**Background**

A systems integrator fits out showrooms, trade fairs and shopping centres, each for one customer. It needs a life-size humanoid promotional robot with a chest screen. The robot greets people, shows slides with sound, watches visitors through a camera in its face, and gestures with head, arms and hands. It stands still on two legs. We need four a year. The maker is an exhibition workshop with machining, woodwork, welding, sheet metal, printing, painting and electronics benches. Outside firms do its casting, moulding, cutting, thermoforming and gears.

**Goals**

- Adult height, and under 2.0 m to pass a door head upright.
- Feet within 1.1 × 0.75 m.
- At most 55 kg, for two people to lift.
- Screen centre 1.1 to 1.4 m above the floor.
- Head turns 50° each way, and nods 25° up and 15° down.
- Upper arms swing 60° forward, elbows bend 80°, wrists turn 45° each way.
- Hands close within 1 s and hold a 50 g leaflet.

**Constraints**

- Standing free, it takes a 100 N push from any side at shoulder height, 1.4 m up, without tipping.
- It survives a 50 N knock at either wrist.
- An emergency stop at the back ends all motion. The screen stays lit, no limb drops, and only a separate reset restarts it.
- At elbows and neck, hard edges that close on each other keep 25 mm apart, or one of them is soft.
- Supply: 12 V from a certified 330 W adaptor outside the robot. No mains inside.
- Screen: the integrator's usual 21.5 inch open-frame monitor, 500 × 296 × 37 mm, picture 476 × 268 mm, VESA 100 with M4 threads, 4 kg.
- Indoors, 15 to 35 °C, eight-hour show days behind belt barriers.
- Crowded sites must be able to fix it down with M10 anchors.
- The integrator reaches the electronics from behind, with the robot standing.

## Design

**What a crowd does to a standing figure**

1. *Load cases.* The shoulders sit at 1,408 mm, so a 100 N push is 141 N·m about the floor. A 50 N knock at the wrist of a straight arm acts 0.57 m from the shoulder: 29 N·m. The leaflet is almost nothing, so the limbs' own weight sizes the drives. My estimates, leaflet included, are 4.65 N·m for a level arm, 1.8 N·m for a level forearm and 0.3 N·m for the head.

2. *Mass.* The brief allows 55 kg; I specify 49 kg. The pieces add up to that by estimate, or 481 N, still to be weighed.

**Standing free without a plinth**

3. *Splayed legs.* Vertical legs under the hips would put the soles' edges 168 mm from the middle: 481 × 0.168 / 1.408 = 57 N, and it tips sideways. Legs splayed 20° bring the edge to about 450 mm, which gives 154 N.

4. *Long heels and toes.* With the weight over the ankles, feet that end 100 mm behind them tip backward at 481 × 0.1 / 1.408 = 34 N. A 6 mm steel plinth of 947 × 719 mm weighs 32 kg and would replace 13 kg of foot steel, so the robot would reach 68 kg. Instead a 56 mm wide heel runs back behind each shin, to 355 mm behind the ankle's centre, where the leg hides it from the front. Two 15 mm ballast plates lie on each heel, and a window lightens each foot plate's toe. On the point of tipping, each heel takes 240 N × 0.263 m = 63 N·m at a 35 × 15 mm root: 48 MPa in S235. The toes reach 364 mm forward, at the price of looks and mass: at 294 mm, a robot with its arms stretched out would tip at 93 N. Each toe takes 240 N × 0.29 m = 70 N·m in two 18 × 15 mm bars beside its window: 52 MPa.

5. *Steel skeleton, light covers.* Load-bearing shells would send every push through thin walls and seams. A frame of 30 × 30 × 3 mm steel tube, welded in sections and bolted together, carries it instead. Each leg takes about 66 N·m at its ankle bolts: 33 MPa at the holes. The covers carry little but themselves.

**A chest built round the monitor**

6. The 478 × 270 mm window leaves the chest front only 40 to 54 mm at each side, which is poor support for 4 kg. So the monitor hangs on the mast by two aluminium brackets, slotted to set it behind its window. The box is 4 mm ABS, front and sides folded from one sheet. It stands on the waist plate and hangs on the shoulder beam by slotted stays.

**Limbs that stay up when the stop is pressed**

7. *Shoulders.* A friction brake that holds 4.65 N·m must also be overcome when lifting, so the motor would need 9.3 N·m. A self-locking 600:1 worm gearmotor, rated 8 N·m at 30°/s, holds without a brake. A coupling slips at 12 N·m, below the gearbox's 20. The 12 mm C45 shaft runs in two 6001 bearings. The 29 N·m knock bends it to about 170 MPa, and to 220 at the hub's keyway; normalised C45 yields above 300. Limit switches cut the motor just past the range, and a steel pin stops a forced arm 12° beyond it.

8. *Elbows and nod.* The shoulder's 680 g gearmotor, placed at the elbow, would add 0.68 × 9.81 × 0.288 × cos 25° = 1.7 N·m to the shoulder. A servo with a friction brake is lighter. Disc springs press two fibre washers at 325 N: 2 × 0.3 × 11.9 mm × 325 N = 2.3 N·m, above the 1.8 needed. Lifting asks 4.1 of the servo's rated 5 N·m. The neck's springs give 85 N and 0.6 N·m, and nodding asks 0.9 of 1.2 N·m. A 6704 bearing round each horn takes side loads off the servo.

9. *Head turn and wrists.* Both axes carry nearly balanced loads. A leaflet 0.1 m off the wrist's axis asks 0.05 N·m of the 1 N·m rated. Standard servos drive hollow shafts through 1:1 spur pairs, in two 6805 bearings at the neck and two 6802 at each wrist.

10. *Hands.* Three micro servos, each 30 mm deep with its horn, don't fit a palm 30 mm deep with its wrist screws. They sit in the forearm and pull tendons through the hollow wrist. 0.35 N·m on a 7 mm pulley gives 50 N. At 9 mm on the first link that is 0.45 N·m. Crossed rods make the other two knuckles turn alike, so a straight finger's tip moves 119 + 80 + 41 = 240 mm per radian and presses with about 1.9 N before friction.

11. *Visitors' fingers.* A round shroud fills the elbow. The cover's hard edge stays about 25 mm from it, and a rubber flap closes the gap. The neck's sleeve is soft foam.

**Leads through moving joints**

12. The 12 V feed enters at the left heel and climbs the leg to a main switch under the chest. Each arm's lead makes two loose turns round the shoulder housing. The camera and nod leads pass through the neck shaft. The stop drops a self-holding relay that feeds only the motors.

**Making four a year**

- Double-curved covers and servo holders: sintered PA12, with no moulds. Bosses and ribs are part of the piece. Pin and cross-bolt holes are reamed.
- Thigh and shin shells are alike front and back, so one shape serves both legs.
- Flat-sided chest and forearm covers: ABS sheet, cut and folded hot.
- Skeleton: sawn tube and cut plate, welded and painted.
- Brackets: bent 5052 sheet with clinch nuts for most threads.
- Shafts and housings: turned. Inner rings slip on and are bonded, so no press force crosses the balls.
- Soles: routed plywood under steel foot plates.
- Bought: monitor, gearmotors, servos, couplings, bearings, converters, computer, switches.

**Order of assembly and service**

1. Slide the leg covers up each post, then bolt on the foot. This is why the ankle comes apart.
2. Bolt the legs to the hip plate. Fit pelvis covers, chest box and belly.
3. Lower in the mast with monitor and shoulder beam.
4. Fit shoulder bearings and drives, neck and electronics tray.
5. Fit roof, head and arms, then close the hatch.

Six screws free the hatch, and the boards face it. A key hole in each forearm cover reaches the elbow brake.

**Against the brief**

- Height: met, 1.83 m. Feet: met, 0.95 × 0.72 m. Screen centre: met, 1.24 m.
- Mass: 49 kg by estimate, as specified; to be tested on scales.
- Movement: met. Head 60° each way, 30° up and 20° down; arms 70°, elbows 90°, wrists 55°.
- Hand: the pulley turns its 90° in 0.6 s at rated speed, so met. Grip on a leaflet: to be tested.
- Push sideways: met, 154 N.
- Push backward: 481 × 0.349 / 1.408 = 119 N with the arms at their worst; to be tested. Should the scales show only 42 kg, it is still 412 × 0.349 / 1.408 = 102 N, where heels 25 mm shorter would give 95 N.
- Push forward: 481 × 0.344 / 1.408 = 118 N with the arms stretched out, and 412 × 0.344 / 1.408 = 101 N even at 42 kg; to be tested.
- Floor anchors: met, two 11 mm holes in each foot, under the heel cover.
- Knock: missed at the elbow. Fore and aft, the shoulder's coupling slips and spares its gearbox. At the elbow 50 × 0.28 = 14 N·m overcomes brake and servo, and no clutch guards the servo's gears. A slip clutch must join horn and fork, set between the servo's rated 5 N·m and its current limit of 7, at the price of a wider elbow. After a slip, a run to both end stops must restore the elbow's angle. Still to be worked out are the clutch itself and how far cradle, fork and forearm cover widen round it; then it's to be tested. A sideways knock twists the printed cradle with the same 14 N·m, and its walls beside the servo are only 2.7 mm thick: their stress must be worked out as well.
- Stop and reset: met for shoulders and nod. The elbows hold 2.3 N·m against an estimated 1.8, so each brake is set by its measured drag; to be tested. Wrists and fingers rely on gear friction; to be tested.
- Finger gaps: about 25 mm at the elbow, soft at the neck; to be tried with a test finger. Missed at the claws, which can pinch: soft rubber must line their closing edges, but fully curled, the last links' faces stand only a few degrees apart. How far to cut the links back beside their pins and rods is still to be worked out. The finger servos' torque limit is set to the least that holds a leaflet.
- Supply: met, 24 A with everything stalled, of 27.5 A.
- Monitor: its mount is met. The window is 270 mm high, since 263 mm would hide 2.5 mm of picture at top and bottom. That leaves 1 mm round the picture, but frame and chest may be 2.5 mm out of line, and the brackets' slots only set depth. The brackets must give play in height and sideways too.
- Heat and eight-hour duty: to be tested, with a 60 mm fan in the hatch.
- Access from behind: met. Several plugs are alike, and a swapped one could move the wrong arm, so each is keyed to its own socket. The servos' standard plugs, which can't be, bear their socket's number; check them before switching on.
- Gearmotor: its ratings are a purchase specification, to be checked on the unit bought.

The model that follows doesn't have the elbows' clutches, the claws' linings or the monitor brackets' play in height and sideways; all three must be in it before I release it.

design.py (build123d, millimetres) builds the pieces and their assembly, and ends with product, the parts list, where each made piece names the folder of its shop programs. Its other words: bodies: what moves as one, the first standing still; joins: how the copies of a body hold; joints: a tree, each at 0 in the pose drawn; stops: copies that meet at the end of a range; loops: pins that close a linkage; couples: gears, screws, belts and cables; followers: pushed along until they touch; cables: drawn only; order: each copy with the way it comes from, and how far; show: about six seconds of the product at work; yearly: how many are made in a year; spec: the ratings, loads, sizes and flows of such a product; drives: what moves each axis; tools: tool points with their payload. Part 1 of 5:

FILE: design.py
"""Humanoid promotional robot: a bolted steel skeleton under light covers, with a chest screen and a gesturing head, arms and claws.
Left (+x) and right are the robot's own. Lists of places run left, right, neck."""
import math
from functools import cache

from build123d import *


# ---- General
SKIN, GLUE = 2.5, 0.2  # wall of printed covers, bond line
CLEAR = {2: 2.3, 2.2: 2.5, 2.9: 3.3, 3: 3.4, 3.5: 4, 4: 4.5, 4.8: 5.3, 5: 5.5, 6: 6.6, 8: 9}  # clearance holes
PILOT = {2.2: 1.7, 2.9: 2.3, 3.5: 2.8}  # holes for thread-forming screws
CLINCH = {3: (4.2, 6.3, 1.5), 4: (5.4, 7.9, 2), 5: (6.4, 8.7, 2)}  # clinch nuts: shank, body, height
BEARINGS = {"6001": (12, 28, 8, 17.1), "6805": (25, 37, 7, 28.8), "6802": (15, 24, 5, 17.9), "6704": (20, 27, 4, 22.3)}  # bore, outside, width, inner ring
TIGHT, SLIP = 0.005, 0.012  # on the radius: M7 round a bearing; f7 under a hub, and in a bearing, where retaining compound fills it

# ---- Feet
FOOT_X, TOE_OUT = 366, 12.5
SOLE = [(29, -367), (88, 0), (80, 45), (50, 100)]  # half outline, toe to heel
HEEL_X, HEEL_HALF, HEEL_END = 388, 28, 355  # the long heel runs straight back behind the shin: its centre line, half width and end
TREAD_T, SOLE_T, SOLE_RIM, SOLE_CORNER = 8, 25, 10, 6
SOLE_TOP = TREAD_T + SOLE_T
FOOT_PLATE_T = 15  # foot plate and ballast
BALLAST, BALLAST_BOLTS = [(16, 125), (16, 315)], [(0, 160), (0, 260)]  # on the long heel
HEEL_END_SCREW = (0, 300)  # one holds the sole from below, one the cover from above
PLATE_WINDOW = [(20, -264), (47, -72)]  # half outline; it keeps the foot's weight at the heel
SOLE_SCREWS, TOE_SCREWS = [(0, -334), (-45, -60), (45, -60), (0, 72)], [(0, -277), (0, -307)]
TOE_SCREW_SINK = 3.5
RIDGE_Z, TOE_PEAK, FOOT_SEAM = 134, (-330, 73), 0.8
HEEL_TOP = (32, 92, 100)  # half width, rear end, height
HEEL_LOW, HEEL_SLOPE = 76, 8  # the cover over the long heel: its height, and how far its walls lean in
HEEL_SCREW = (68, 13, 56)
INLET, INLET_Z, INLET_FLANGE, INLET_SCREWS = (19, 12, 14), 64, (34, 16, 3), 25  # XT60E-M panel plug
HOLDER, HOLDER_FOOT, HOLDER_SCREWS = (36, 8, 20), (20, 4), [(-9, 83), (9, 83)]  # the inlet's: width, thickness, head; its foot's reach and thickness
FLOOR_BOLTS, FLOOR_BOLT_D = [(-26, 66), (26, 66)], 11  # for M10 floor anchors, under the heel cover

# ---- Legs: x outward and z up the post, from where its line meets the floor
LEG_X, LEG_SPLAY = 400, 20
TUBE, TUBE_WALL, TUBE_R = 30, 3, 4  # all square tube of the skeleton but the ankle sockets
SOCKET, SOCKET_WALL, SOCKET_R, SOCKET_TOP, POST_END = 40, 4, 8, 120, 51
ANKLE_BOLTS, HEAD_WAY = (64, 89), 11
FLANGE, FLANGE_BOLTS, FLANGE_T, TAPPED_T, VENT = 80, 60, 6, 8, 12  # four M8 on a 60 square
HIP_Z, GUSSET = 880, (20, 70)  # joint face of the hip flanges; a gusset's legs
# Oval sections: height, inner edge, outer edge, half depth
THIGH = [(400, -48, 62, 52), (470, -62, 84, 63), (570, -79, 95, 73), (720, -102, 96, 81), (880, -122, 96, 85)]
THIGH_RIM = [(-110, 717), (100, 787)]
KNEECAP = [(-75, 447), (8, 414), (95, 458)]
FIN_T, FIN = 4, [(14, 533), (46, 585), (55, 760), (53, 860)]  # half width, height
SHIN = [(60, -32, 30, 30), (265, -62, 62, 54), (430, -81, 91, 68), (540, -86, 103, 74)]
SHIN_END, BLADE_T, BLADE_SCREW = 101, 3, (42, 140, 118)  # the screws: radius, angle, height
SHIN_RIM = [(-100, 440), (-45, 407), (5, 398), (60, 417), (110, 470)]
# Blades: the edge as seen from the front, then half width and height of the horn
INNER_BLADE = [(-5, 103), (-25, 402)], [(70, 398), (50, 418), (28, 452), (3, 498)]
OUTER_BLADE = [(15, 103), (55, 415)], [(62, 409), (41, 445), (22, 485), (3, 530)]
KNEE = [(372, -58, 64, 50), (398, -56, 64, 52), (425, -46, 62, 49), (450, -44, 60, 47)]
HIP = [(693, -86, 74, 64), (750, -95, 70, 63), (785, -101, 50, 54), (815, -86, 28, 40)]
THIGH_WEBS, SHIN_WEBS, COLLAR_H, WEB_T = (450, 690), (150, 369), 18, 3
LEG_LEAD_Y, LEG_LEAD_HOLE = 25, 11

# ---- Pelvis and abdomen
PELVIS = [(700, -206, 206, 102), (868, -110, 110, 78)]
PELVIS_HEM = [(0, 709), (35, 718), (78, 748), (115, 770), (150, 768), (230, 760)]
PELVIS_SCREWS = (22, 30)
BELLY = [(848, 132, 104), (862, 154, 116), (888, 172, 126), (930, 184, 130), (1000, 190, 130), (1050, 192, 130), (1074.5, 192, 130)]  # height, half width, half depth
BELLY_Y, BELLY_WALL, BELLY_STEP, BELLY_BEVEL, BELLY_SCREW, SIDE_SCREWS, STAY_SCREWS = -16, 2, 2.5, 3, (190.5, 10), (1061, 1050), (1062, 1053)
BELLY_BANDS = [(937, 43, 906, 23), (989, 46, 947, 23)]  # hem, half width of the tab's root, its tip, half width there
BELLY_PAD, BELLY_HANGER, HANGER_X, BELLY_LAP = 3, (36, 38, 35), 160, (182, 7, 922)
BELLY_STAY, STAY_Y = (36, 38, 29), 105
PELVIS_BEAM, HIP_PLATE, WAIST_PLATE, FLOOR_SCREWS = 220, 244, 200, (85, 28)
FEED_D, ARM_LEAD_D, CLIP_Z, CLIP_REACH = 9, 6, 995, 13  # the 12 V feed, 2 x 4 mm2; an arm's lead, 2 x 1 + 5 x 0.14 mm2
HIP_PLUG, HIP_PLUG_AT = (16, 8, 32), (66, 47, 895)  # XT60 pair

# ---- Chest
CHEST_FRONT, CHEST_LOW, CHEST_HIGH, CHEST_HALF, CHEST_LEAN = -160, 1075, 1410, 295, 3
CHEST_BACK, CHEST_T = 120, 4
CREASE_Y, CREASE_OUT, EAVE_Z, EAVE_BAND = -45, 15, 1448, 3
ROOF_TOP, ROOF_T, SKIRT = (78, 55, 1521), 3, 12
NECKLINE = (61, 88, 1512)  # the dish round the neck: radius of its floor and of its rim, height of its floor
ROOF_BLEND, SEAM_V, SEAM_NOTCH = 8, (4, 2.5), (6, 58, 70)  # the groove: half width, depth; its notch: half width, from, to
ROOF_SCREWS = [(-125, 1410), (98, 1438.5)]  # in each side wall
SCREEN_Z, WINDOW, PICTURE = 1242, (478, 270), (476, 268)
MONITOR, VESA = (500, 37, 296), 100  # VESA 100, M4
WELD_PLAY = 2.5  # between the welded frame and the folded chest, at the collars and the monitor
CHEST_STAY = [(236, 1359), (268, 1359), (268, 1321), (320, 1321), (320, 1283), (268, 1283), (236, 1332)]  # as seen from the front, under the shoulder plate
STAY_REACH, STAY_BOLTS, STAY_BOLT_Z, WALL_SCREWS = 56, (245, 259), 1346, [(44, 1293), (44, 1311)]  # on the beam, and in the wall under a speaker
FLOOR_LIP, FLOOR_LEAD, FLOOR_BACK, MAIN_SWITCH_AT = 17, (61, 16), 500, (180, 88)
SPEAKER, SPEAKER_AT, SPEAKER_SCREWS, DRIVER_SCREWS, SPEAKER_BEVEL = (120, 195, 36), (25, 1226), (48, 85), 21, (30, 22)
BLOCK, BLOCK_DEEP, BLOCK_Z = 20, 16, (1125, 1255, 1385)
FAN, FAN_SCREWS, FAN_AT, STOP_AT, RESET_AT = 60, 50, (0, 1385), (215, 1290), (215, 1235)
BEAM_TOP, BEAM_HALF, MAST_BOLTS = 1361, 274, 42
SHEET_T, BRACKET_T = 2, 3  # aluminium sheet
TRAY, TRAY_Z, TRAY_LIP, TRAY_SCREWS, STANDOFF_H = (400, 200), 1210, 12, (-75, -25, 25, 75), 10
CONTROLLER, CONTROLLER_CORNER, CONTROLLER_AT, PCB_T = (160, 110), 3, (-102, 35), 1.6
CONTROLLER_HOLES = [(x, y) for x in (-75, 0, 75) for y in (-50, 50)]
SOCKETS = {"supply": (-58, -42), "monitor": (-40, -42), "logic": (-22, -42), "to converter": (33, -42), "from converter": (58, -42), "fan": (-70, -22),
           "stop": (-70, -6), "reset": (-70, 8), "usb": (-2, 0),
           "left arm": (-52, 43), "right arm": (52, 43), "left motor": (-22, 43), "right motor": (22, 43), "left limits": (-52, 28), "right limits": (52, 28),
           "left sense": (-57, 16), "right sense": (56, -4), "pan": (52, 14), "tilt": (68, 14)}  # on the controller
COMPUTER_AT, COMPUTER_HOLES = (85, 50), [(x, y) for x in (-39, 19) for y in (-24.5, 24.5)]  # Raspberry Pi holes, 58 x 49
MODULES = {"Servo converter": ((-102, -62), (64, 50, 22)), "Logic converter": ((65, -50), (46, 32, 16)), "Amplifier": ((150, -50), (40, 30, 14))}
MODULE_EAR = 6

# ---- Neck and head
TILT_Z = 1620
NECK, NECK_BLENDS = [(60, NECKLINE[2]), (47, 1549), (58, 1587), (43, 1599)], (60, 12)  # corners: radius, height; the radii of waist and bulge
NECK_HOLE, SLEEVE_BORE, NECK_WIDE, NECK_WAIST, NECK_BALL = 96, 80, 57, 53, 70  # the last three: room in the head, across, along and above
NECK_DECK, NECK_BRACKET, NECK_BOLT_X = 1473, (76, 84, 108), 94  # deck height; half span, depth, half length
NECK_HOUSING, NECK_SCREW_R, NECK_BORE = (44, 62, 45), 26.5, 19  # barrel, flange, length
HEAD_AT, HEAD_NOD, HEAD_SPLIT = (0, -22, 1712), 12, 12
EGG = [(0, -151), (33, -144), (62, -122), (85, -86), (100, -44), (105, 0), (101, 36), (84, 74), (52, 107), (0, 122)]
VISOR = [(0, 1719), (42, 1722), (70, 1725), (84, 1719), (87, 1708), (76, 1690), (47, 1675), (0, 1667)]
VISOR_LAP, LENS_Z, LENS_D, BEZEL_D = 5, 1692, 22, 34
EAR_D, EAR_X, EAR_Z, EAR_SEAT = 52, 130, 1698, 99
HEAD_SCREWS = [(x, z) for half, z in ((74, 1672), (62, 1768)) for x in (-half, half)]
CAMERA_Y, CAMERA_HOLES = -104, 14  # 32 mm camera board

# ---- Servos, standard (40 x 20, holes 48 x 10, 25-tooth horn) and micro: origin on the horn's face
SERVO = dict(near=10, far=30, width=20, top=6, bottom=43.5, tab=15.5, tab_t=2.5, ear=7, holes=[(x, y) for x in (-14, 34) for y in (-5, 5)], hole=3.3, horn=20,
             spline=6, taps=4, tap=3, pcd=14, tail=(4, 6, 5))
MICRO = dict(near=6, far=17, width=12, top=5, bottom=30, tab=10, tab_t=2, ear=4.5, holes=[(-8.5, 0), (19.5, 0)], hole=2.5, horn=12, spline=4.8, taps=2, tap=2,
             pcd=8, tail=(1.5, 4.5, 2.5))
HORN_T, TAIL_UP = 3.5, 5  # the lead leaves the end next to the horn, so far above the bottom; tail is its grommet
TEETH, NECK_MODULE, WRIST_MODULE, GEAR_W, GEAR_HUB, BACKLASH = 28, 1.5, 1, 7, 8.5, 0.1
# ---- Servo hinge, shared by both elbows and the neck's tilt
FORK_HALF, FORK_WEB, FORK_ROUND, FORK_TAIL, FORK_SPAN = 27.5, 20, 15, 26, (42, 78)
FORK_SCREWS = [(x, y) for x in (-14, 14) for y in (-50, -70)]
HORN_FLOAT, CAP_PAD, CAP_SCREWS = 0.5, 4, [(-14, -14), (-14, 14), (34, -5), (34, 5)]  # the horn slides on its spline, and takes up the fork's tolerance
WASHER = (30, 16.2, 0.8)  # two fibre faces at 11.9 mm, friction 0.3: 0.71 N m of drag for each 100 N
PIVOT, PIVOT_FLATS, PIVOT_DEEP, PIVOT_BORE = (16, 1.5), 13, 4.3, (10.3, 8.3)  # journal and flange's thickness; counterbore
BRAKE_TRAVEL, BRAKE_PLATE = 1, (20, 3)  # the pivot's room to follow wear; side and thickness of the nut
DISCS, DISC_COUNT = (10, 5.2), 7  # DIN 2093: outside, bore; so many in series
# Thickness of a disc, and the stack's fitted length; the screw is set by the joint's measured drag
ELBOW_DISCS = (0.5, 3.95)  # A10, 5.25 free: 325 N, 2.3 N m. The forearm asks 1.8, so any drag from that to 3.2 serves, and 0.3 mm may wear off
TILT_DISCS = (0.4, 4.4)  # B10, 4.9 free: 85 N, 0.6 N m. The head asks 0.3
CRADLE_BACK, CRADLE_HALF, CRADLE_END, COLLAR, CRADLE_TOP, CROSS_BOLT = -24.5, 13, -19, (53, 38, 42), 68, 56
CROSS_D, CROSS_SEAT, CROSS_GRIP = 4, 18, 35  # the cross bolt carries the twist: its hole, reamed H7; its head's seat, from the axis; head to nut
CRADLE_WAY = [(-4.5, -4, 46), (-8, -19, 30), (-8, -20, 12)]
SHROUD_R, SHROUD_END, SHROUD_SLOT, ELBOW_LUG_R, ELBOW_STOPS = 43.5, 130, (-11.5, -4.5), 33, (-2, 91)

# ---- Shoulders and upper arms
SHOULDER_Z, ARM_X, ARM_SPLAY, UPPER_ARM = 1408, 372, 25, 288
ARM_BACK, ARM_TWIST, ELBOW_BEND = (16, 10), (11, 35), 85
SHOULDER_RANGE, ELBOW_RANGE, WRIST_RANGE, PAN_RANGE, TILT_RANGE = (-20, 70), (0, 90), 55, 60, (-30, 20)
DRUM, DRUM_X, DRUM_RISE, DRUM_LEAN, DRUM_EDGE, DRUM_WALL, DRUM_RIM = (96, 82, 124), 334, 66, 4, 12, 2, 1  # width and half axes
DRUM_SCREWS, DRUM_PLATE_T = [(-56, -20), (56, -20), (0, 95)], 3
COLLAR_D, PIPE_D, PIPE_WALL, PIPE_WAY = 60, 50, 2, 24
SPAR_D, SPAR_WALL, SPAR_TOP, INDEX_DOWN = 25, 2, 15, 34.5
HUB, HUB_T, CLAMP, CLAMP_BOLTS, PLATE_SCREWS = (32, 14, 40), 35, (19, 50, 19, 29), (27, 42), (11, 32)  # length, radius, height; from, to, back, ear
SHAFT_D, SHAFT_END, SHAFT_FLAT, KEY = 12, 238, 5, (20, 4)  # DIN 6885 key
SHOULDER_PLATE_T, SHOULDER_PLATE_R, SHOULDER_HOUSING, SHOULDER_SCREW_R = 6, 42, (36, 56, 50), 23
HOUSING_FLANGE, HOUSING_LIP, ARM_LEAD_R, ARM_LEAD_TURNS = 6, 3, 22.7, 2
STOP_PIN, STOP_R, STOP_BEYOND, LUG_R, LUG_W, LUG_END = (8, 30), 22.5, 12, 27, 7, 100  # the end stop, so many degrees beyond the range
ARM_PLUG, ARM_PLUG_AT, ARM_CLIP_Z = (11, 14, 26), (355, -38, 16), 4  # Micro-Fit pair
MOTOR_X, MOTOR_SCREWS, MOTOR_BOLTS = 185, [(y, z) for y in (-18, 30) for z in (-20, 20)], (203, 223)  # four M5 in the worm gearbox, 48 x 40
GEARBOX, MOTOR_TAPS = (80, 60, 40), 13  # length, width, thickness; depth of its threads
MOTOR_CAN, MOTOR_CAP, MOTOR_SHAFT = (36, 51), (30, 9), 26  # diameters and lengths; how far the output shaft stands out
COUPLING, POT, POT_SCREWS, MOTOR_T = (193, 256, 40), (30, 7), (21, 25), 5
SWITCH_SCREWS, LEVER_PIVOT, ROLLER, SWITCH_BEYOND = [(1.75, 36), (11.25, 36)], (14.5, 27.8), (4.8, 20.4), 25  # subminiature switch, holes 9.5 apart
CAM_TOP, CAM_FOOT = (23, 10), (17.2, 32)  # radius and half angle of the lobe
CAM_BOSS, CAM_SCREW_Z, CAM_NUT_R = (15, 14), 4.3, 7  # reach and width of the set screw's boss

# ---- Forearms and hands: x along the elbow's axis, the hand toward -y
MOUTH_Y, MOUTH, HEEL_Y, ELBOW_END, FOREARM_T = -283, 53, 54, (35, 34, -27), 2  # elbow end: half width, top, bottom
UNDERCUT_Y, NOTCH = 32, 57
FLAP_FREE, FLAP_LAP, FLAP_T, FLAP_NOTCH = 29, 5, 2, 60  # the rubber that closes the notch's end: free length, glued edge, thickness, its own notch
KEY_HOLE = 4.5  # way for the key that sets the elbow's brake
COVER_SCREWS = [(x, y) for x in (-15, 15) for y in (-90, -215)]
BED_HALF, BED_T, END_T, WRIST_BOSS, WRIST_BORE = 24, 3, 4, 18, 10
BED_ROOT, RAILS = (-92, -128), [(-104, 28), (-190, 24), (-240, 16)]  # where the solid root tapers from and to; y and height of the side rails
KEEL_X, KEEL_WINDOWS, WINDOW_D = 14, [(-140, -19), (-178, -20), (-218, -20)], 18  # the web that ties the guide to the servos' posts
WRIST_RIB_TOP, GEAR_KEY_WAY = 14, 8  # the ribs beside the wrist's gear; the way through one for its set screw
WRIST_HOUSING = (28, 32, 2, 21)  # barrel, flange, its thickness, bore between the bearings
FINGER_SERVOS, GUIDE_Y, GUIDE_X = [(-96, 13), (-134, 6), (-172, -1)], -198, 7  # y and height of each pulley
SPLITTER, SPLITTER_Y = (18, 32, 10), -62
PALM, PALM_Y, PALM_FLANGE, PALM_SCREW_R, PALM_PAD = [(32, 0), (31, 15), (18, 30)], -290, (46, 5), 19, 6
PALM_LUG, PALM_LUG_X, PALM_LUG_T = [(-295, -15), (-302, -50), (-311, -50), (-311, -15)], 14.5, 5  # one hangs on each side of the thumb's root
KNUCKLE_Y, KNUCKLE_Z, KNUCKLE_RISE, FINGER_X, KNUCKLE_T = -332, 22, 35, 14.5, 15  # tips and knuckles pass with 1.5 mm a side
LINK, LINK_W, LINK_T, TONGUE_R, TONGUE_T, LINK_PLAY, LINK_NECK = 39, 20, 11, 9.6, 5.2, 0.3, (-6.5, 8.5)
GRIP_NOTCH = (22, 5, 2)  # in each link's inner edge: place, width, depth
PIN_D, PIN_LENGTHS, PIN_SEAT, PIN_FREE = 2, (10, 5, 4), 2.02, 2.1  # ISO 2338 dowels, bonded in their seats, and their holes
SEAT_REAMER, FREE_REAMER, CROSS_REAMER = [round(d + 0.02, 2) for d in (PIN_SEAT, PIN_FREE, CROSS_D)]  # these size the holes after sintering
# A crossed rod runs through each of the first two links, from the piece behind it to the link ahead, so that three knuckles curl alike
ROD, ROD_Z, ROD_CRANK, ROD_ANGLES = (4.4, 1), 1.5, 6.5, (47, -83)  # width, thickness; its underside; its pins about their knuckles, as posed
FINGER_POSE, THUMB_POSE, CURL_RANGE = (0, 20, 30), (-10, 20, 30), (-10, 60)  # curled right up, the tip lies at the palm
TENDON_D, SHEATH_D, PULLEY_R, PULLEY_T, PULLEY_KNOT = 0.8, 2, 7, 5, 125
TENDON_ARM, TENDON_Z, TENDON_WAY = 9, -0.7, 1.8  # both tendons wrap the first link's tongue, so one gives what the other takes
TENDON_ENDS, SHEATH_END = (16, 4.5), (-24, 6)  # in the first link and behind its knuckle
FERRULE, FERRULE_FLOOR, SEAT_DEEP, SEAT_WALL = (3, 5), 1, 6, 2  # a sheath's end cap: diameter, length; its floor, with a 1 mm hole; its seat in the palm


# ---- Helpers
def sin(degrees):
    return math.sin(math.radians(degrees))


def cos(degrees):
    return math.cos(math.radians(degrees))


def tan(degrees):
    return math.tan(math.radians(degrees))


def at(point, way=(0, 0, 1), x=None):
    """A place whose z points along way; a screw's shank points against it."""
    return Plane(origin=point, x_dir=x, z_dir=way).location


def on(frames, places):
    """Each of the places in each of the frames."""
    return [frame * place for frame in frames for place in places]


def both(half):
    """An outline from its +x half."""
    return [*half, *[(-x, y) for x, y in reversed(half) if x]]


def corners(x, y, z=0):
    return [Pos(i * x, j * y, z) for i in (-1, 1) for j in (-1, 1)]


def ring(radius, count, z=0, start=0):
    return [Rot(0, 0, start + 360 * k / count) * Pos(radius, 0, z) for k in range(count)]


def rod(places, d, low, high, mode=Mode.ADD):
    """A round boss at each place, from low to high along its z."""
    with Locations(*[place * Pos(0, 0, (low + high) / 2) for place in places]):
        Cylinder(d / 2, high - low, mode=mode)


def drill(places, d, depth, above=0):
    rod(places, d, -depth, above, Mode.SUBTRACT)


def block(xs, ys, zs, mode=Mode.ADD, place=Location()):
    with Locations(place * Pos(sum(xs) / 2, sum(ys) / 2, sum(zs) / 2)):
        Box(abs(xs[1] - xs[0]), abs(ys[1] - ys[0]), abs(zs[1] - zs[0]), mode=mode)


def outline(points, plane=Plane.XY, inset=0, radius=0):
    with BuildSketch(plane) as sketch:
        with BuildLine():
            Polyline(*points, close=True)
        make_face()
        if inset:
            offset(amount=-inset, kind=Kind.INTERSECTION)
        if radius:
            fillet(sketch.vertices(), radius)
    return sketch.sketch


def turned(profile):
    """Revolves a profile of (radius, z) about z."""
    revolve(outline(profile, Plane.XZ), Axis.Z)


def slab(sketch, low, high, mode=Mode.ADD):
    """Extrudes a sketch that lies on XY."""
    extrude(Pos(0, 0, low) * sketch, high - low, dir=(0, 0, 1), mode=mode)


def through(sketch, mode=Mode.SUBTRACT):
    extrude(sketch, 700, both=True, mode=mode)


def plate(length, width, radius=5):
    with BuildSketch() as sketch:
        RectangleRounded(length, width, radius)
    return sketch.sketch


def bent(centre_line, t, plane=Plane.XZ, inside=1):
    """Section of a bent sheet; its inside radius is in thicknesses."""
    with BuildSketch(plane) as sketch:
        with BuildLine():
            FilletPolyline(*centre_line, radius=(inside + 0.5) * t)
        trace(line_width=t)
    return sketch.sketch


def facet(a, b, c):
    """The plane through three corners, anticlockwise as seen from outside."""
    return Plane(origin=a, z_dir=(Vector(b) - Vector(a)).cross(Vector(c) - Vector(a)))


def paired(*planes):
    """The planes and their mirror images in x."""
    return [Plane(origin=(s * p.origin.X, p.origin.Y, p.origin.Z), z_dir=(s * p.z_dir.X, p.z_dir.Y, p.z_dir.Z)) for p in planes for s in (1, -1)]


def faceted(planes, box, inset=0, radius=0, folds=None):
    """What lies in the box and behind all the planes; folds picks the edges to round."""
    with BuildPart() as body:
        block(*box)
        for plane in planes:
            split(bisect_by=plane.offset(-inset), keep=Keep.BOTTOM)
        if radius:
            fillet([edge for edge in body.edges() if folds(edge)], radius)
    return body.part


def oval(rows, grow=0):
    """A limb lofted through oval sections."""
    with BuildPart() as body:
        for z, inner, outer, deep in rows:
            with BuildSketch(Plane.XY.offset(z)), Locations(((inner + outer) / 2, 0)):
                Ellipse((outer - inner) / 2 + grow, deep + grow)
        loft()
    return body.part


def beside(curve, *rest, plane=Plane.XZ):
    """The region between a smooth curve and the corners that close it."""
    with BuildSketch(plane) as sketch:
        with BuildLine():
            Spline(*curve)
            Polyline(curve[-1], *rest, curve[0])
        make_face()
    return sketch.sketch


def square_tube(low, high, size=TUBE, wall=TUBE_WALL, radius=TUBE_R):
    slab(plate(size, size, radius), low, high)
    slab(plate(size - 2 * wall, size - 2 * wall, radius - wall), low, high, Mode.SUBTRACT)


def mirrored(shape):
    with BuildPart() as piece:
        add(shape)
        mirror(about=Plane.YZ, mode=Mode.REPLACE)
    return piece.part


# ---- Frames and hole patterns
SIDES = [Rot(0, 0, 0), Rot(0, 0, 180)]
FEET = [Pos(s * FOOT_X, 0, 0) * Rot(0, 0, s * TOE_OUT) for s in (1, -1)]
HEELS = [Pos(s * HEEL_X, 0, 0) for s in (1, -1)]
LONG_HEEL = FEET[0].inverse() * HEELS[0]  # in the left foot's frame
SOLE_HOLES = [*[Pos(*p) for p in SOLE_SCREWS], LONG_HEEL * Pos(*HEEL_END_SCREW)]
BALLAST_HOLES, BALLAST_TOP = [Pos(*p) for p in BALLAST_BOLTS], SOLE_TOP + 2 * FOOT_PLATE_T
LEG = Pos(LEG_X, 0, 0) * Rot(0, -LEG_SPLAY, 0)
LEGS = on(SIDES, [LEG])
ANKLE_Z = SOLE_TOP + FLANGE_T
ANKLE = Pos(LEG_X - ANKLE_Z * tan(LEG_SPLAY), 0, SOLE_TOP)
HIP_FACE = Pos(LEG_X - (HIP_Z - TAPPED_T) * tan(LEG_SPLAY), 0, HIP_Z)
FLANGE_HOLES = corners(FLANGE_BOLTS / 2, FLANGE_BOLTS / 2)
ANKLE_CROSS = [at((0, -TUBE / 2, s), (0, -1, 0)) for s in ANKLE_BOLTS]
SOCKET_PLACE = Pos(0, TUBE / 2 + SOCKET_WALL - SOCKET / 2, 0)  # the post lies against its far wall
COLLAR_HALF = TUBE / 2 + GLUE + WEB_T
THIGH_SCREW, SHIN_SCREW = [at((COLLAR_HALF, 0, s + WEB_T - COLLAR_H + 7), (1, 0, 0)) for s in (THIGH_WEBS[1], SHIN_WEBS[1])]
BLADE_HOLES = [Rot(0, 0, s * BLADE_SCREW[1]) * at((BLADE_SCREW[0], 0, BLADE_SCREW[2]), (1, 0, 0)) for s in (-1, 1)]
HEEL_SCREWS = [at((s * HEEL_SCREW[0], *HEEL_SCREW[1:]), (s, 0, 0)) for s in (1, -1)]
INLET_PLACE = at((0, SOLE[-1][1] - INLET_FLANGE[2], INLET_Z), (0, 1, 0), (1, 0, 0))
HOLDER_HOLES = [Pos(*p, SOLE_TOP + HOLDER_FOOT[1]) for p in HOLDER_SCREWS]
INLET_HOLES = [INLET_PLACE * Pos(s * INLET_SCREWS / 2, 0) for s in (-1, 1)]
PELVIS_HOLES = [Pos(s * PELVIS_SCREWS[0], -PELVIS_SCREWS[1], HIP_Z) for s in (-1, 1)]
BELLIES = [Pos(0, BELLY_Y, 0) * side for side in SIDES]
BELLY_HOLES = [at((s * BELLY_SCREW[0], -BELLY_SCREW[1], z), (s, 0, 0)) for z in SIDE_SCREWS for s in (1, -1)]
HANGER_NUTS = [*BELLY_HOLES[::2], *on(SIDES[1:], BELLY_HOLES[1::2])]
HANGER_HOLES = [Pos(HANGER_X, s * BELLY_SCREW[1], 0) for s in (-1, 1)]
STAY_FACE = BELLY[-1][2] + len(BELLY_BANDS) * BELLY_STEP
STAY_HOLES = [at((0, -STAY_FACE, z), (0, -1, 0)) for z in STAY_SCREWS]
HANGER_BOLTS = [*on(BELLIES, HANGER_HOLES), *on(BELLIES, [Pos(s * BELLY_SCREW[1], -STAY_Y, 0) for s in (-1, 1)])]
LAP_HOLE = at((-BELLY_LAP[0] + 1, -BELLY_LAP[1], BELLY_LAP[2]), (-1, 0, 0))
SPINE_LOW, SPINE_HIGH = HIP_Z + FLANGE_T + TUBE, CHEST_LOW - TAPPED_T
MAST_LOW, MAST_HIGH = CHEST_LOW + FLANGE_T, BEAM_TOP - TUBE
CLIP_HOLE = at((0, TUBE / 2, CLIP_Z), (0, 1, 0), (1, 0, 0))
MAIN_SWITCH = at((*MAIN_SWITCH_AT, CHEST_LOW), (0, 0, -1), (1, 0, 0))


def wall_x(z):
    """Outside of the chest's side wall, behind the crease."""
    return CHEST_HALF + CREASE_OUT + (z - CHEST_HIGH) * tan(CHEST_LEAN)


def on_wall(y, z, s):
    """A place on the side wall: z outward, y up."""
    return at((s * wall_x(z), y, z), (s * cos(CHEST_LEAN), 0, -sin(CHEST_LEAN)), (0, s, 0))


def on_hatch(x, z):
    return at((x, CHEST_BACK, z), (0, 1, 0), (-1, 0, 0))


SPEAKERS = [on_wall(*SPEAKER_AT, s) for s in (1, -1)]
SPEAKER_HOLES, DRIVER_HOLES = corners(*SPEAKER_SCREWS), corners(DRIVER_SCREWS, DRIVER_SCREWS)
WALL_HOLES = [on_wall(y, z, s) for s in (1, -1) for y, z in WALL_SCREWS]
STAY_BOLT_HOLES = [at((s * x, TUBE / 2 + BRACKET_T, STAY_BOLT_Z), (0, 1, 0), (0, 0, 1)) for s in (1, -1) for x in STAY_BOLTS]
DRIVER = Pos(0, 0, SPEAKER[2] - SKIN - 8)
BLOCKS = [on_wall(CHEST_BACK - CHEST_T, z, s) * Pos(0, 0, -CHEST_T - BLOCK / 2 - 0.1) * Rot(0, 90 * s, 0) for s in (1, -1) for z in BLOCK_Z]
FAN_PLACE = on_hatch(*FAN_AT)
FAN_HOLES = on([FAN_PLACE], corners(FAN_SCREWS / 2, FAN_SCREWS / 2))
MONITOR_FACE = CHEST_FRONT + CHEST_T + WELD_PLAY
MONITOR_BACK = MONITOR_FACE + MONITOR[1]
VESA_HOLES = on([at((0, MONITOR_BACK, SCREEN_Z), (0, 1, 0), (1, 0, 0))], corners(VESA / 2, VESA / 2))
MAST_HOLES = [at((TUBE / 2 + BRACKET_T, 0, SCREEN_Z + s * MAST_BOLTS), (1, 0, 0)) for s in (-1, 1)]
TRAY_HOLES = [at((0, TUBE / 2 + SHEET_T, TRAY_Z + z), (0, 1, 0)) for z in TRAY_SCREWS]
TRAY_FACE = at((0, TUBE / 2 + SHEET_T, TRAY_Z), (0, 1, 0), (-1, 0, 0))
CONTROLLER_POSTS = [Pos(*CONTROLLER_AT) * Pos(*hole) for hole in CONTROLLER_HOLES]
COMPUTER_POSTS = [Pos(*COMPUTER_AT) * Pos(*hole) for hole in COMPUTER_HOLES]
MODULE_HOLES = [Pos(x + s * (size[0] / 2 + MODULE_EAR), y) for (x, y), size in MODULES.values() for s in (-1, 1)]
BOARD_RISE = STANDOFF_H - SHEET_T


def arm_frame(side, forward):
    """On the shoulder's axis, x outward, for an arm swung so far forward."""
    return Pos(0, 0, SHOULDER_Z) * Rot(-forward, 0, 0) * SIDES[side]


def outward(x, y=0, z=0):
    """A place whose z runs out along the shoulder's axis, and whose x points up."""
    return at((x, y, z), (1, 0, 0), (0, 0, 1))


SHOULDERS = [arm_frame(side, 0) for side in (0, 1)]
MIDWAY = [arm_frame(side, sum(SHOULDER_RANGE) / 2) for side in (0, 1)]
ARMS = [arm_frame(side, -ARM_BACK[side]) for side in (0, 1)]
HOUSING_X = BEAM_HALF + SHOULDER_PLATE_T
HUB_X = ARM_X - HUB[0]
SHOULDER_HOLES, COLLAR_HOLES = ring(SHOULDER_SCREW_R, 3), [Rot(0, 0, s * 35) * Pos(SHOULDER_SCREW_R, 0, 0) for s in (-1, 1)]
STOP_TURN = (SHOULDER_RANGE[1] - SHOULDER_RANGE[0]) / 2 + STOP_BEYOND
POT_HOLES = [Rot(0, 0, 180 + s * POT_SCREWS[1]) * Pos(POT_SCREWS[0], 0, 0) for s in (-1, 1)]
SWITCH_T, SWITCH_TURN = 6.4, (SHOULDER_RANGE[1] - SHOULDER_RANGE[0]) / 2 + SWITCH_BEYOND
SWITCHES = [Pos(BEAM_HALF - SWITCH_T / 2, 0, 0) * Rot(-s * SWITCH_TURN, 0, 0) * side for s, side in zip((1, -1), SIDES)]
SWITCH_HOLES = [Rot(-s * SWITCH_TURN, 0, 0) * at((BEAM_HALF - SWITCH_T, s * y, z), (-1, 0, 0)) for s in (1, -1) for y, z in SWITCH_SCREWS]
MOTORS = [Pos(0, 0, SHOULDER_Z) * Rot(0, turn, 0) * Pos(MOTOR_X, 0, 0) for turn in (0, 180)]
SPAR = Pos(ARM_X, 0, 0) * Rot(0, -ARM_SPLAY, 0)
DRUM_PLACE = Pos(DRUM_X, 0, 0) * Rot(0, -DRUM_LEAN, 0) * at((0, 0, DRUM_RISE), (1, 0, 0), (0, 1, 0))
DRUM_HOLES = [DRUM_PLACE * Pos(x, y, DRUM[0] - 4) for x, y in DRUM_SCREWS]
PLATE_HOLES = [at((DRUM_X + 1, s * PLATE_SCREWS[0], PLATE_SCREWS[1]), (-1, 0, 0)) for s in (-1, 1)]
STOP_HOLE = at((HUB_X, 0, STOP_R), (-1, 0, 0))
ARM_CLIP = at((ARM_PLUG_AT[0] - ARM_LEAD_D / 2 - 1.2, ARM_PLUG_AT[1] + CLIP_REACH, ARM_CLIP_Z), (1, 0, 0), (0, -1, 0))
INDEX_HOLE = SPAR * at((0, HUB_T / 2, -INDEX_DOWN), (0, 1, 0))
CLAMP_HOLES = [SPAR * at((CLAMP[3] - 8, HUB_T / 2, -d), (0, 1, 0)) for d in CLAMP_BOLTS]
CRADLES = [ARMS[0] * SPAR * Pos(0, 0, -UPPER_ARM) * Rot(0, 0, -ARM_TWIST[0]), ARMS[1] * SPAR * Pos(0, 0, -UPPER_ARM) * Rot(0, 0, 180 + ARM_TWIST[1]),
           Pos(0, 0, TILT_Z) * Rot(0, 180, 0)]
FORKS = [cradle * Rot(90 - bend, 0, 0) for cradle, bend in zip(CRADLES, (ELBOW_BEND, ELBOW_BEND, 0))]
FOREARMS = FORKS[:2]
HINGE_HORN, HINGE_SERVO = outward(FORK_HALF), outward(FORK_HALF - HORN_FLOAT)
IDLER = at((-FORK_HALF - BRACKET_T, 0, 0), (-1, 0, 0), (0, 0, 1))
PIVOT_FACE = IDLER * Pos(0, 0, WASHER[2] + PIVOT[1])
BRAKE_FACE = IDLER * Pos(0, 0, -BRACKET_T - WASHER[2])
BRAKE_NUT = BRAKE_FACE * Pos(0, 0, -PIVOT_DEEP - BRAKE_TRAVEL)
CAP_HOLES = [HINGE_SERVO * Pos(x, y, CAP_PAD - SERVO["tab"]) for x, y in CAP_SCREWS]
SPAR_INDEX = [cradle.inverse() * arm * INDEX_HOLE for cradle, arm in zip(CRADLES, ARMS)]  # one hole for the left arm's twist, one for the right's
FORK_HOLES = [at((x, y, -FORK_WEB - BRACKET_T), (0, 0, -1)) for x, y in FORK_SCREWS]
CROSS_HOLE = at((CROSS_SEAT, 0, CROSS_BOLT), (1, 0, 0), (0, 0, 1))
SERVO_HOLES, MICRO_HOLES = [[Pos(x, y, -kind["tab"]) for x, y in kind["holes"]] for kind in (SERVO, MICRO)]
HORN_HOLES, MICRO_HORN_HOLES = [ring(kind["pcd"] / 2, kind["taps"]) for kind in (SERVO, MICRO)]
HALF_PITCH = Rot(0, 0, 180 / TEETH)
PAN_SERVO = at((NECK_MODULE * TEETH, 0, NECK_DECK - SERVO["tab"]), (0, 0, -1), (0, 1, 0))
PAN_AXIS = at((0, 0, NECK_DECK), (0, 0, -1), (0, 1, 0))
NECK_HOLES = ring(NECK_SCREW_R, 3, start=180)
NECK_HUB = SERVO["tab"]
END_Y = MOUTH_Y + 2
WRIST_AXIS = at((0, END_Y + WRIST_BOSS, 0), (0, 1, 0), (1, 0, 0))
WRIST_SERVO = at((0, END_Y + WRIST_BOSS + GEAR_HUB + GEAR_W, WRIST_MODULE * TEETH), (0, -1, 0), (1, 0, 0))
GEAR_SERVOS = [*on(FOREARMS, [WRIST_SERVO]), PAN_SERVO]
PULLEYS = [at((0, y, z - PULLEY_T / 2), (0, 0, 1), (0, -1, 0)) for y, z in FINGER_SERVOS]
PALM_PLACE = at((0, PALM_Y, 0), (0, -1, 0), (0, 0, 1))
PALM_HOLES = on([PALM_PLACE], ring(PALM_SCREW_R, 3, PALM_PAD))
KNUCKLES = [Rot(0, turn, 0) * at((x, KNUCKLE_Y, KNUCKLE_Z), (-1, 0, 0), (0, -1, 0)) * Rot(0, 0, KNUCKLE_RISE)
            for x, turn in ((FINGER_X, 0), (-FINGER_X, 0), (0, 180))]
POSES = [FINGER_POSE, FINGER_POSE, THUMB_POSE]


def phalanges(digit):
    """The three links of a digit, each on its own pin, in the forearm's frame."""
    links, place = [], KNUCKLES[digit] * Pos(-LINK, 0, 0)
    for bend in POSES[digit]:
        place = place * Pos(LINK, 0, 0) * Rot(0, 0, -bend)
        links.append(place)
    return links


def crank(end, curl=0):
    """A rod's rear (0) or front (1) pin, in the frame of the link that it runs through."""
    turn = ROD_ANGLES[end] + (1 - 2 * end) * curl
    return Vector(end * LINK + ROD_CRANK * cos(turn), ROD_CRANK * sin(turn))


def rear_pin(bend):
    """In the cheeks of a knuckle that is posed at this bend."""
    return Rot(0, 0, -bend) * Pos(crank(0))


def front_pin(bend):
    """In the tongue of a link that is posed at this bend."""
    return Rot(0, 0, bend) * Pos(crank(1) - Vector(LINK, 0))


ROD_LENGTH, ROD_PLACE = (crank(1) - crank(0)).length, at(crank(0) + Vector(0, 0, ROD_Z), x=crank(1) - crank(0))
TENDON_SCREW = at((TENDON_ENDS[0], -TENDON_ENDS[1] - 1, TENDON_Z + TENDON_WAY / 2), (0, 0, -1))


# ---- Feet
def footprint(inset=0, radius=3):
    """The left foot with its long heel; the two inside corners, where they meet, leave room for the router's bit."""
    with BuildSketch() as sketch:
        add(outline(both(SOLE), inset=inset))
        add(LONG_HEEL * outline(both([(HEEL_HALF, 0), (HEEL_HALF, HEEL_END)]), inset=inset))
        points = sketch.vertices()
        inside = [v for v in points if v.X > 0 and SOLE[-2][1] + 1 < v.Y < SOLE[-1][1] + 1]
        fillet([v for v in points if v not in inside], radius)
        fillet([sketch.vertices().sort_by_distance(v)[0] for v in inside], SOLE_CORNER)
    return sketch.sketch


def make_tread():
    """Turned over, it serves the other foot."""
    with BuildPart() as piece:
        slab(footprint(), 0, TREAD_T)
        drill([Pos(*p, TREAD_T) for p in TOE_SCREWS], 10, TREAD_T)
        drill([Pos(*p, TREAD_T) for p in FLOOR_BOLTS], FLOOR_BOLT_D, TREAD_T)
    return piece.part


def sole_screws(s=1):
    """Under the left sole, or the right (-1)."""
    return [at((s * hole.position.X, hole.position.Y, TREAD_T), (0, 0, -1)) for hole in SOLE_HOLES]


@cache
def make_sole():
    with BuildPart() as piece:
        slab(footprint(), TREAD_T, SOLE_TOP)
        slab(footprint(SOLE_RIM, SOLE_CORNER), SOLE_TOP - FOOT_PLATE_T, SOLE_TOP, Mode.SUBTRACT)
        with Locations(*sole_screws()):
            CounterSinkHole(CLEAR[6] / 2, 6.9, SOLE_T, 90)
        with Locations(*[at((*p, TREAD_T), (0, 0, -1)) for p in TOE_SCREWS]):
            CounterBoreHole(CLEAR[3.5] / 2, 4, TOE_SCREW_SINK, SOLE_T)
        drill([Pos(*p, SOLE_TOP) for p in FLOOR_BOLTS], FLOOR_BOLT_D, SOLE_T)
    return piece.part


def make_sole_right():
    return mirrored(make_sole())


BALLAST_TAPS = on([LONG_HEEL], BALLAST_HOLES)
ANKLE_TAPS = [FEET[0].inverse() * ANKLE * hole * Pos(0, 0, -SOLE_TOP) for hole in FLANGE_HOLES]


def make_foot_plate():
    """Turned over, it serves the other foot."""
    with BuildPart() as piece:
        slab(footprint(SOLE_RIM + 0.5, SOLE_CORNER), -FOOT_PLATE_T, 0)
        slab(outline(both(PLATE_WINDOW), radius=8), -FOOT_PLATE_T, 0, Mode.SUBTRACT)
        drill([*ANKLE_TAPS, *BALLAST_TAPS], 8, FOOT_PLATE_T)
        drill(SOLE_HOLES, 6, FOOT_PLATE_T)
        drill([Pos(*p) for p in HOLDER_SCREWS], 4, FOOT_PLATE_T)
        drill([Pos(*p) for p in TOE_SCREWS], CLEAR[4], FOOT_PLATE_T)
        drill([Pos(*p) for p in FLOOR_BOLTS], FLOOR_BOLT_D, FOOT_PLATE_T)
    return piece.part


def make_ballast():
    with BuildPart() as piece:
        slab(outline(both(BALLAST), radius=5), -FOOT_PLATE_T, 0)
        drill(BALLAST_HOLES, CLEAR[8], FOOT_PLATE_T)
        drill([Pos(*HEEL_END_SCREW)], 4, FOOT_PLATE_T)
    return piece.part


def shin_room():
    """What the left foot's covers leave free round the shin."""
    return FEET[0].inverse() * LEG * oval(SHIN, BLADE_T + 2)

TOE_LIE = Rot(0, 0, 45)  # corner to corner in the printer


@cache
def make_toe_cover_left():
    (toe, tip), (wide, _) = SOLE[:2]
    planes = [*paired(facet((toe, tip, SOLE_TOP), (wide, 0, SOLE_TOP), (0, 0, RIDGE_Z))), facet((-toe, tip, SOLE_TOP), (toe, tip, SOLE_TOP), (0, *TOE_PEAK))]
    box = (-100, 100), (tip - 5, -FOOT_SEAM / 2), (SOLE_TOP, 150)
    slopes = lambda edge: edge.center().Z > SOLE_TOP + 1 and edge.center().Y < -1
    outside = faceted(planes, box, radius=6, folds=slopes)
    x, y, z = HEEL_SCREW
    with BuildPart() as piece:
        rod([Pos(*p) for p in TOE_SCREWS], 10, SOLE_TOP, RIDGE_Z)
        for s in (1, -1):
            block((s * (x - 17), s * (x + 5)), (-12, -1), (z - 6, z + 6))
        add(faceted(planes, box, 2), mode=Mode.INTERSECT)
        add(outside - faceted(planes, box, SKIN, 6 - SKIN, slopes))
        for s in (1, -1):  # ears for the heel cover
            block((s * (x - 17), s * (x - 7)), (-6, y + 6), (z - 6, z + 5))
        add(shin_room(), mode=Mode.SUBTRACT)
        drill([at((*p, SOLE_TOP), (0, 0, -1)) for p in TOE_SCREWS], PILOT[3.5], 14)
        drill(HEEL_SCREWS, PILOT[2.9], 18)
    with BuildPart() as laid:
        add(TOE_LIE * piece.part)
    return laid.part


def make_toe_cover_right():
    return mirrored(make_toe_cover_left())


@cache
def heel_cover():
    (wide, _), (middle, waist), (narrow, end) = SOLE[1:]
    half, rear, top = HEEL_TOP
    planes = [*paired(facet((wide, 0, SOLE_TOP), (middle, waist, SOLE_TOP), (half + 6, 0, top)),
                      facet((middle, waist, SOLE_TOP), (narrow, end, SOLE_TOP), (half - 5, rear, top))),
              Plane(origin=(0, end, 0), z_dir=(0, 1, 0)), Plane.XY.offset(top)]
    box = (-100, 100), (FOOT_SEAM / 2, 110), (SOLE_TOP, 150)
    corner, eave = (HEEL_HALF, HEEL_END, SOLE_TOP), (HEEL_HALF - HEEL_SLOPE, HEEL_END - HEEL_SLOPE, HEEL_LOW)
    long_planes = [*paired(facet((HEEL_HALF, 0, SOLE_TOP), corner, eave)), facet(corner, (0, HEEL_END, SOLE_TOP), eave), Plane.XY.offset(HEEL_LOW)]
    long_box = (-50, 50), (20, HEEL_END + 10), (SOLE_TOP, 150)
    body = lambda inset: faceted(planes, box, inset) + LONG_HEEL * faceted(long_planes, long_box, inset)
    end_screw = [LONG_HEEL * Pos(*HEEL_END_SCREW, HEEL_LOW)]
    x, y, z = HEEL_SCREW
    with BuildPart() as piece:
        for s in (1, -1):
            block((s * (x - 7), s * (x + 10)), (y - 7, y + 7), (z - 6, z + 7))
        add(faceted(planes, box, 1), mode=Mode.INTERSECT)
        add(body(0) - body(SKIN))
        add(shin_room(), mode=Mode.SUBTRACT)
        rod(end_screw, 10, BALLAST_TOP - HEEL_LOW, -1)
        drill(end_screw, CLEAR[4], HEEL_LOW - BALLAST_TOP)
        drill(HEEL_SCREWS, CLEAR[2.9], 8)
        drill(HEEL_SCREWS, 6.5, 0, 12)
    return piece.part


def make_heel_cover_left():
    """The inlet only looks through its window, so no lead ties the cover when it comes off for the floor anchors"""
    with BuildPart() as piece:
        add(heel_cover())
        extrude(INLET_PLACE * plate(INLET_FLANGE[0] + 2, INLET_FLANGE[1] + 2, 7), 5, both=True, mode=Mode.SUBTRACT)
    return piece.part


def make_inlet_holder():
    """Stands on the left foot plate, and takes the force of plugging"""
    (width, t, head), (reach, sole), face = HOLDER, HOLDER_FOOT, INLET_PLACE.position.Y
    with BuildPart() as piece:
        block((-width / 2, width / 2), (face - reach, face), (SOLE_TOP, SOLE_TOP + sole))
        block((-width / 2, width / 2), (face - t, face), (SOLE_TOP, INLET_Z + head / 2))
        fillet(piece.edges().filter_by(Axis.X).filter_by_position(Axis.Y, face - t - 1, face - 1).sort_by(Axis.Z)[0], 2)
        block((-INLET[0] / 2 - GLUE, INLET[0] / 2 + GLUE), (-INLET[1] / 2 - GLUE, INLET[1] / 2 + GLUE), (-t, 0), Mode.SUBTRACT, INLET_PLACE)
        drill(INLET_HOLES, PILOT[2.9], t)
        drill(HOLDER_HOLES, CLEAR[4], sole)
    return piece.part


def make_heel_cover_right():
    return mirrored(heel_cover())


# ---- Leg covers: each is the same front and back, so one piece serves both legs
def webs(rows, heights):
    """Bulkheads with a square collar that slides on the post, a way for the 12 V feed and two windows."""
    with BuildPart() as body:
        for z in heights:
            block((-150, 150), (-150, 150), (z, z + WEB_T))
        add(oval(rows, -SKIN / 2), mode=Mode.INTERSECT)
        for z in heights:
            block((-COLLAR_HALF, COLLAR_HALF), (-COLLAR_HALF, COLLAR_HALF), (z + WEB_T - COLLAR_H, z + WEB_T))
        post_way()
        drill([Pos(s * 46, 0, heights[1] + WEB_T) for s in (-1, 1)], 36, WEB_T)
    return body.part


def post_way():
    slab(plate(TUBE + 2 * GLUE, TUBE + 2 * GLUE, 2), 0, 1000, Mode.SUBTRACT)
    rod([Pos(0, s * LEG_LEAD_Y, 0) for s in (-1, 1)], LEG_LEAD_HOLE, 0, 1000, Mode.SUBTRACT)


def key_way(place):
    """Lets a collar's screw through shell and trim"""
    drill([place], 7, 0, 100)


def collar_screw(place):
    drill([place], CLEAR[3], WEB_T + 1)
    key_way(place)


def make_thigh_shell():
    with BuildPart() as piece:
        add(oval(THIGH))
        add(oval(THIGH, -SKIN), mode=Mode.SUBTRACT)
        add(webs(THIGH, THIGH_WEBS))
        through(outline([*THIGH_RIM, (THIGH_RIM[1][0], 900), (-140, 900), (-140, THIGH_RIM[0][1])], Plane.XZ))
        through(beside(KNEECAP, (KNEECAP[-1][0], 380), (KNEECAP[0][0], 380)))
        collar_screw(THIGH_SCREW)
    return piece.part


def make_thigh_fin():
    with BuildPart() as piece:
        add(oval(THIGH, FIN_T + GLUE))
        add(oval(THIGH, GLUE), mode=Mode.SUBTRACT)
        extrude(outline(both(FIN), Plane.YZ, radius=9), 150, dir=(1, 0, 0), mode=Mode.INTERSECT)
        key_way(THIGH_SCREW)
    return piece.part


def make_shin_shell():
    with BuildPart() as piece:
        add(oval(SHIN))
        add(oval(SHIN, -SKIN), mode=Mode.SUBTRACT)
        add(webs(SHIN, SHIN_WEBS))
        through(beside(SHIN_RIM, (SHIN_RIM[-1][0], SHIN_END), (SHIN_RIM[0][0], SHIN_END)), Mode.INTERSECT)
        collar_screw(SHIN_SCREW)
        drill(BLADE_HOLES, PILOT[2.2], 8)
    return piece.part


BLADE_LIE = Rot(0, 0, 45) * Rot(48, 0, 0)  # the blades lie corner to corner in the printer


def shin_blade(edge, horn, way):
    low, high = [Vector(p) for p in edge]
    top, (wide, root) = high + (high - low) / 2, horn[0]
    with BuildSketch(Plane.YZ) as side:
        add(beside(horn, (0, horn[-1][1]), (0, 0), (wide + 20, 0), (wide + 20, root), plane=Plane.XY))
        mirror(about=Plane.YZ)
    with BuildPart() as piece:
        add(BLADE_LIE * oval(SHIN, BLADE_T + GLUE))
        add(BLADE_LIE * oval(SHIN, GLUE), mode=Mode.SUBTRACT)
        through(BLADE_LIE * outline([low, top, (way * 130, top.Y), (way * 130, low.Y)], Plane.XZ), Mode.INTERSECT)
        through(BLADE_LIE * side.sketch, Mode.INTERSECT)
        if way > 0:
            key_way(BLADE_LIE * SHIN_SCREW)
        else:
            drill(on([BLADE_LIE], BLADE_HOLES), CLEAR[2.2], BLADE_T + 1)
            drill(on([BLADE_LIE], BLADE_HOLES), 5, 0, 3)
    return piece.part


def make_outer_blade():
    return shin_blade(*OUTER_BLADE, 1)


def make_inner_blade():
    return shin_blade(*INNER_BLADE, -1)


def gap_filler(rows, floor):
    """A black cup round the post; floor is the height of its closed end."""
    with BuildPart() as room:
        add(oval(rows, -SKIN))
        block((-150, 150), (-150, 150), (floor - SKIN, floor + SKIN), Mode.SUBTRACT)
    with BuildPart() as piece:
        add(oval(rows))
        add(room.part, mode=Mode.SUBTRACT)
        post_way()
    return piece.part


def make_knee_filler():
    return gap_filler(KNEE, KNEE[0][0])


def make_hip_filler():
    return gap_filler(HIP, HIP[-1][0])


# ---- Pelvis and abdomen: front and back are alike
def make_pelvis_shield():
    top = PELVIS[1][0]
    hem = [*[(-x, z) for x, z in PELVIS_HEM[:0:-1]], *PELVIS_HEM]
    with BuildPart() as piece:
        block((-34, 34), (-120, -PELVIS_SCREWS[1] + 8), (top - 5, top))  # shelf
        add(oval(PELVIS, -SKIN / 2), mode=Mode.INTERSECT)
        add(oval(PELVIS) - oval(PELVIS, -SKIN - 0.5))
        through(beside(hem, (hem[-1][0], 690), (hem[0][0], 690)))
        split(bisect_by=Plane.XZ.offset(0.3), keep=Keep.TOP)
        rod(PELVIS_HOLES, 11, top - HIP_Z - 1, 0)
        drill(PELVIS_HOLES, PILOT[3.5], 14)
    return piece.part


def belly_loft(grow):
    with BuildPart() as body:
        for z, wide, deep in BELLY:
            with BuildSketch(Plane.XY.offset(z)):
                SlotOverall(2 * (wide + grow), 2 * (deep + grow))
        loft()
    return body.part


BELLY_LIE = Rot(0, 0, 45)  # corner to corner in the printer


def belly_layer(layer, inset):
    """The body that stands one step prouder, above a bevelled hem with a tab."""
    hem, root, tip, narrow = BELLY_BANDS[layer]
    with BuildPart() as body:
        add(belly_loft((layer + 1) * BELLY_STEP - inset))
        through(outline(both([(narrow, tip), (root, hem), (250, hem), (250, 1100)]), Plane.XZ, 2 * inset), Mode.INTERSECT)
        if not inset:
            chamfer(body.edges().filter_by_position(Axis.Z, 0, hem + 1) - body.edges().filter_by(Axis.Y), BELLY_BEVEL)
    return body.part


def make_belly_shell():
    """Three stepped layers in one wall. Each half has a lug that the other is screwed to"""
    x, y, z = BELLY_LAP
    with BuildPart() as half:
        for inset, mode in ((0, Mode.ADD), (BELLY_WALL, Mode.SUBTRACT)):
            for body in (belly_loft(-inset), *[belly_layer(layer, inset) for layer in range(len(BELLY_BANDS))]):
                add(body, mode=mode)
        for s in (1, -1):
            block((s * (BELLY_SCREW[0] - BELLY_PAD), s * (BELLY_SCREW[0] + 5)), (-16, 0), (SIDE_SCREWS[-1] - 7, BELLY[-1][0]))
        split(bisect_by=Plane.XZ.offset(0.3), keep=Keep.TOP)
        block((x - 14, x - 0.5), (-10, -0.3), (z - 6, z + 6))
        block((x - 14, x - 5), (-10, y + 6), (z - 6, z + 6))
        rod([LAP_HOLE], 11, -4, 0.5)
        rod(STAY_HOLES, 8, -BELLY_PAD, 0.2)
        drill([*BELLY_HOLES, LAP_HOLE], CLEAR[3], BELLY_PAD + 1)
        drill([*BELLY_HOLES, LAP_HOLE], 6.4, 0, 10)
        drill([SIDES[1] * LAP_HOLE], PILOT[2.9], 14)
        drill(STAY_HOLES, CLEAR[2.2], BELLY_PAD)
        drill(STAY_HOLES, 5, 0, 1)
    with BuildPart() as piece:
        add(BELLY_LIE * half.part)
    return piece.part


# ---- Chest
FRONT_CORNER, EAVE_CORNER = (CHEST_HALF, CHEST_FRONT, CHEST_HIGH), (wall_x(EAVE_Z), CREASE_Y, EAVE_Z)
CHEST_WALLS = [Plane(origin=FRONT_CORNER, z_dir=(0, -1, 0)),
               *paired(facet(FRONT_CORNER, (wall_x(CHEST_LOW) - CREASE_OUT, CHEST_FRONT, CHEST_LOW), EAVE_CORNER), Plane(on_wall(0, EAVE_Z, 1)))]


def on_facet(plane, y, z):
    """A place on a side wall, z outward."""
    return at((plane.origin.X - (Vector(0, y, z) - Vector(0, plane.origin.Y, plane.origin.Z)).dot(plane.z_dir) / plane.z_dir.X, y, z), plane.z_dir)


ROOF_HOLES = [on_facet(wall, *where) for side in (1, 2) for wall, where in zip(CHEST_WALLS[side::2], ROOF_SCREWS)]
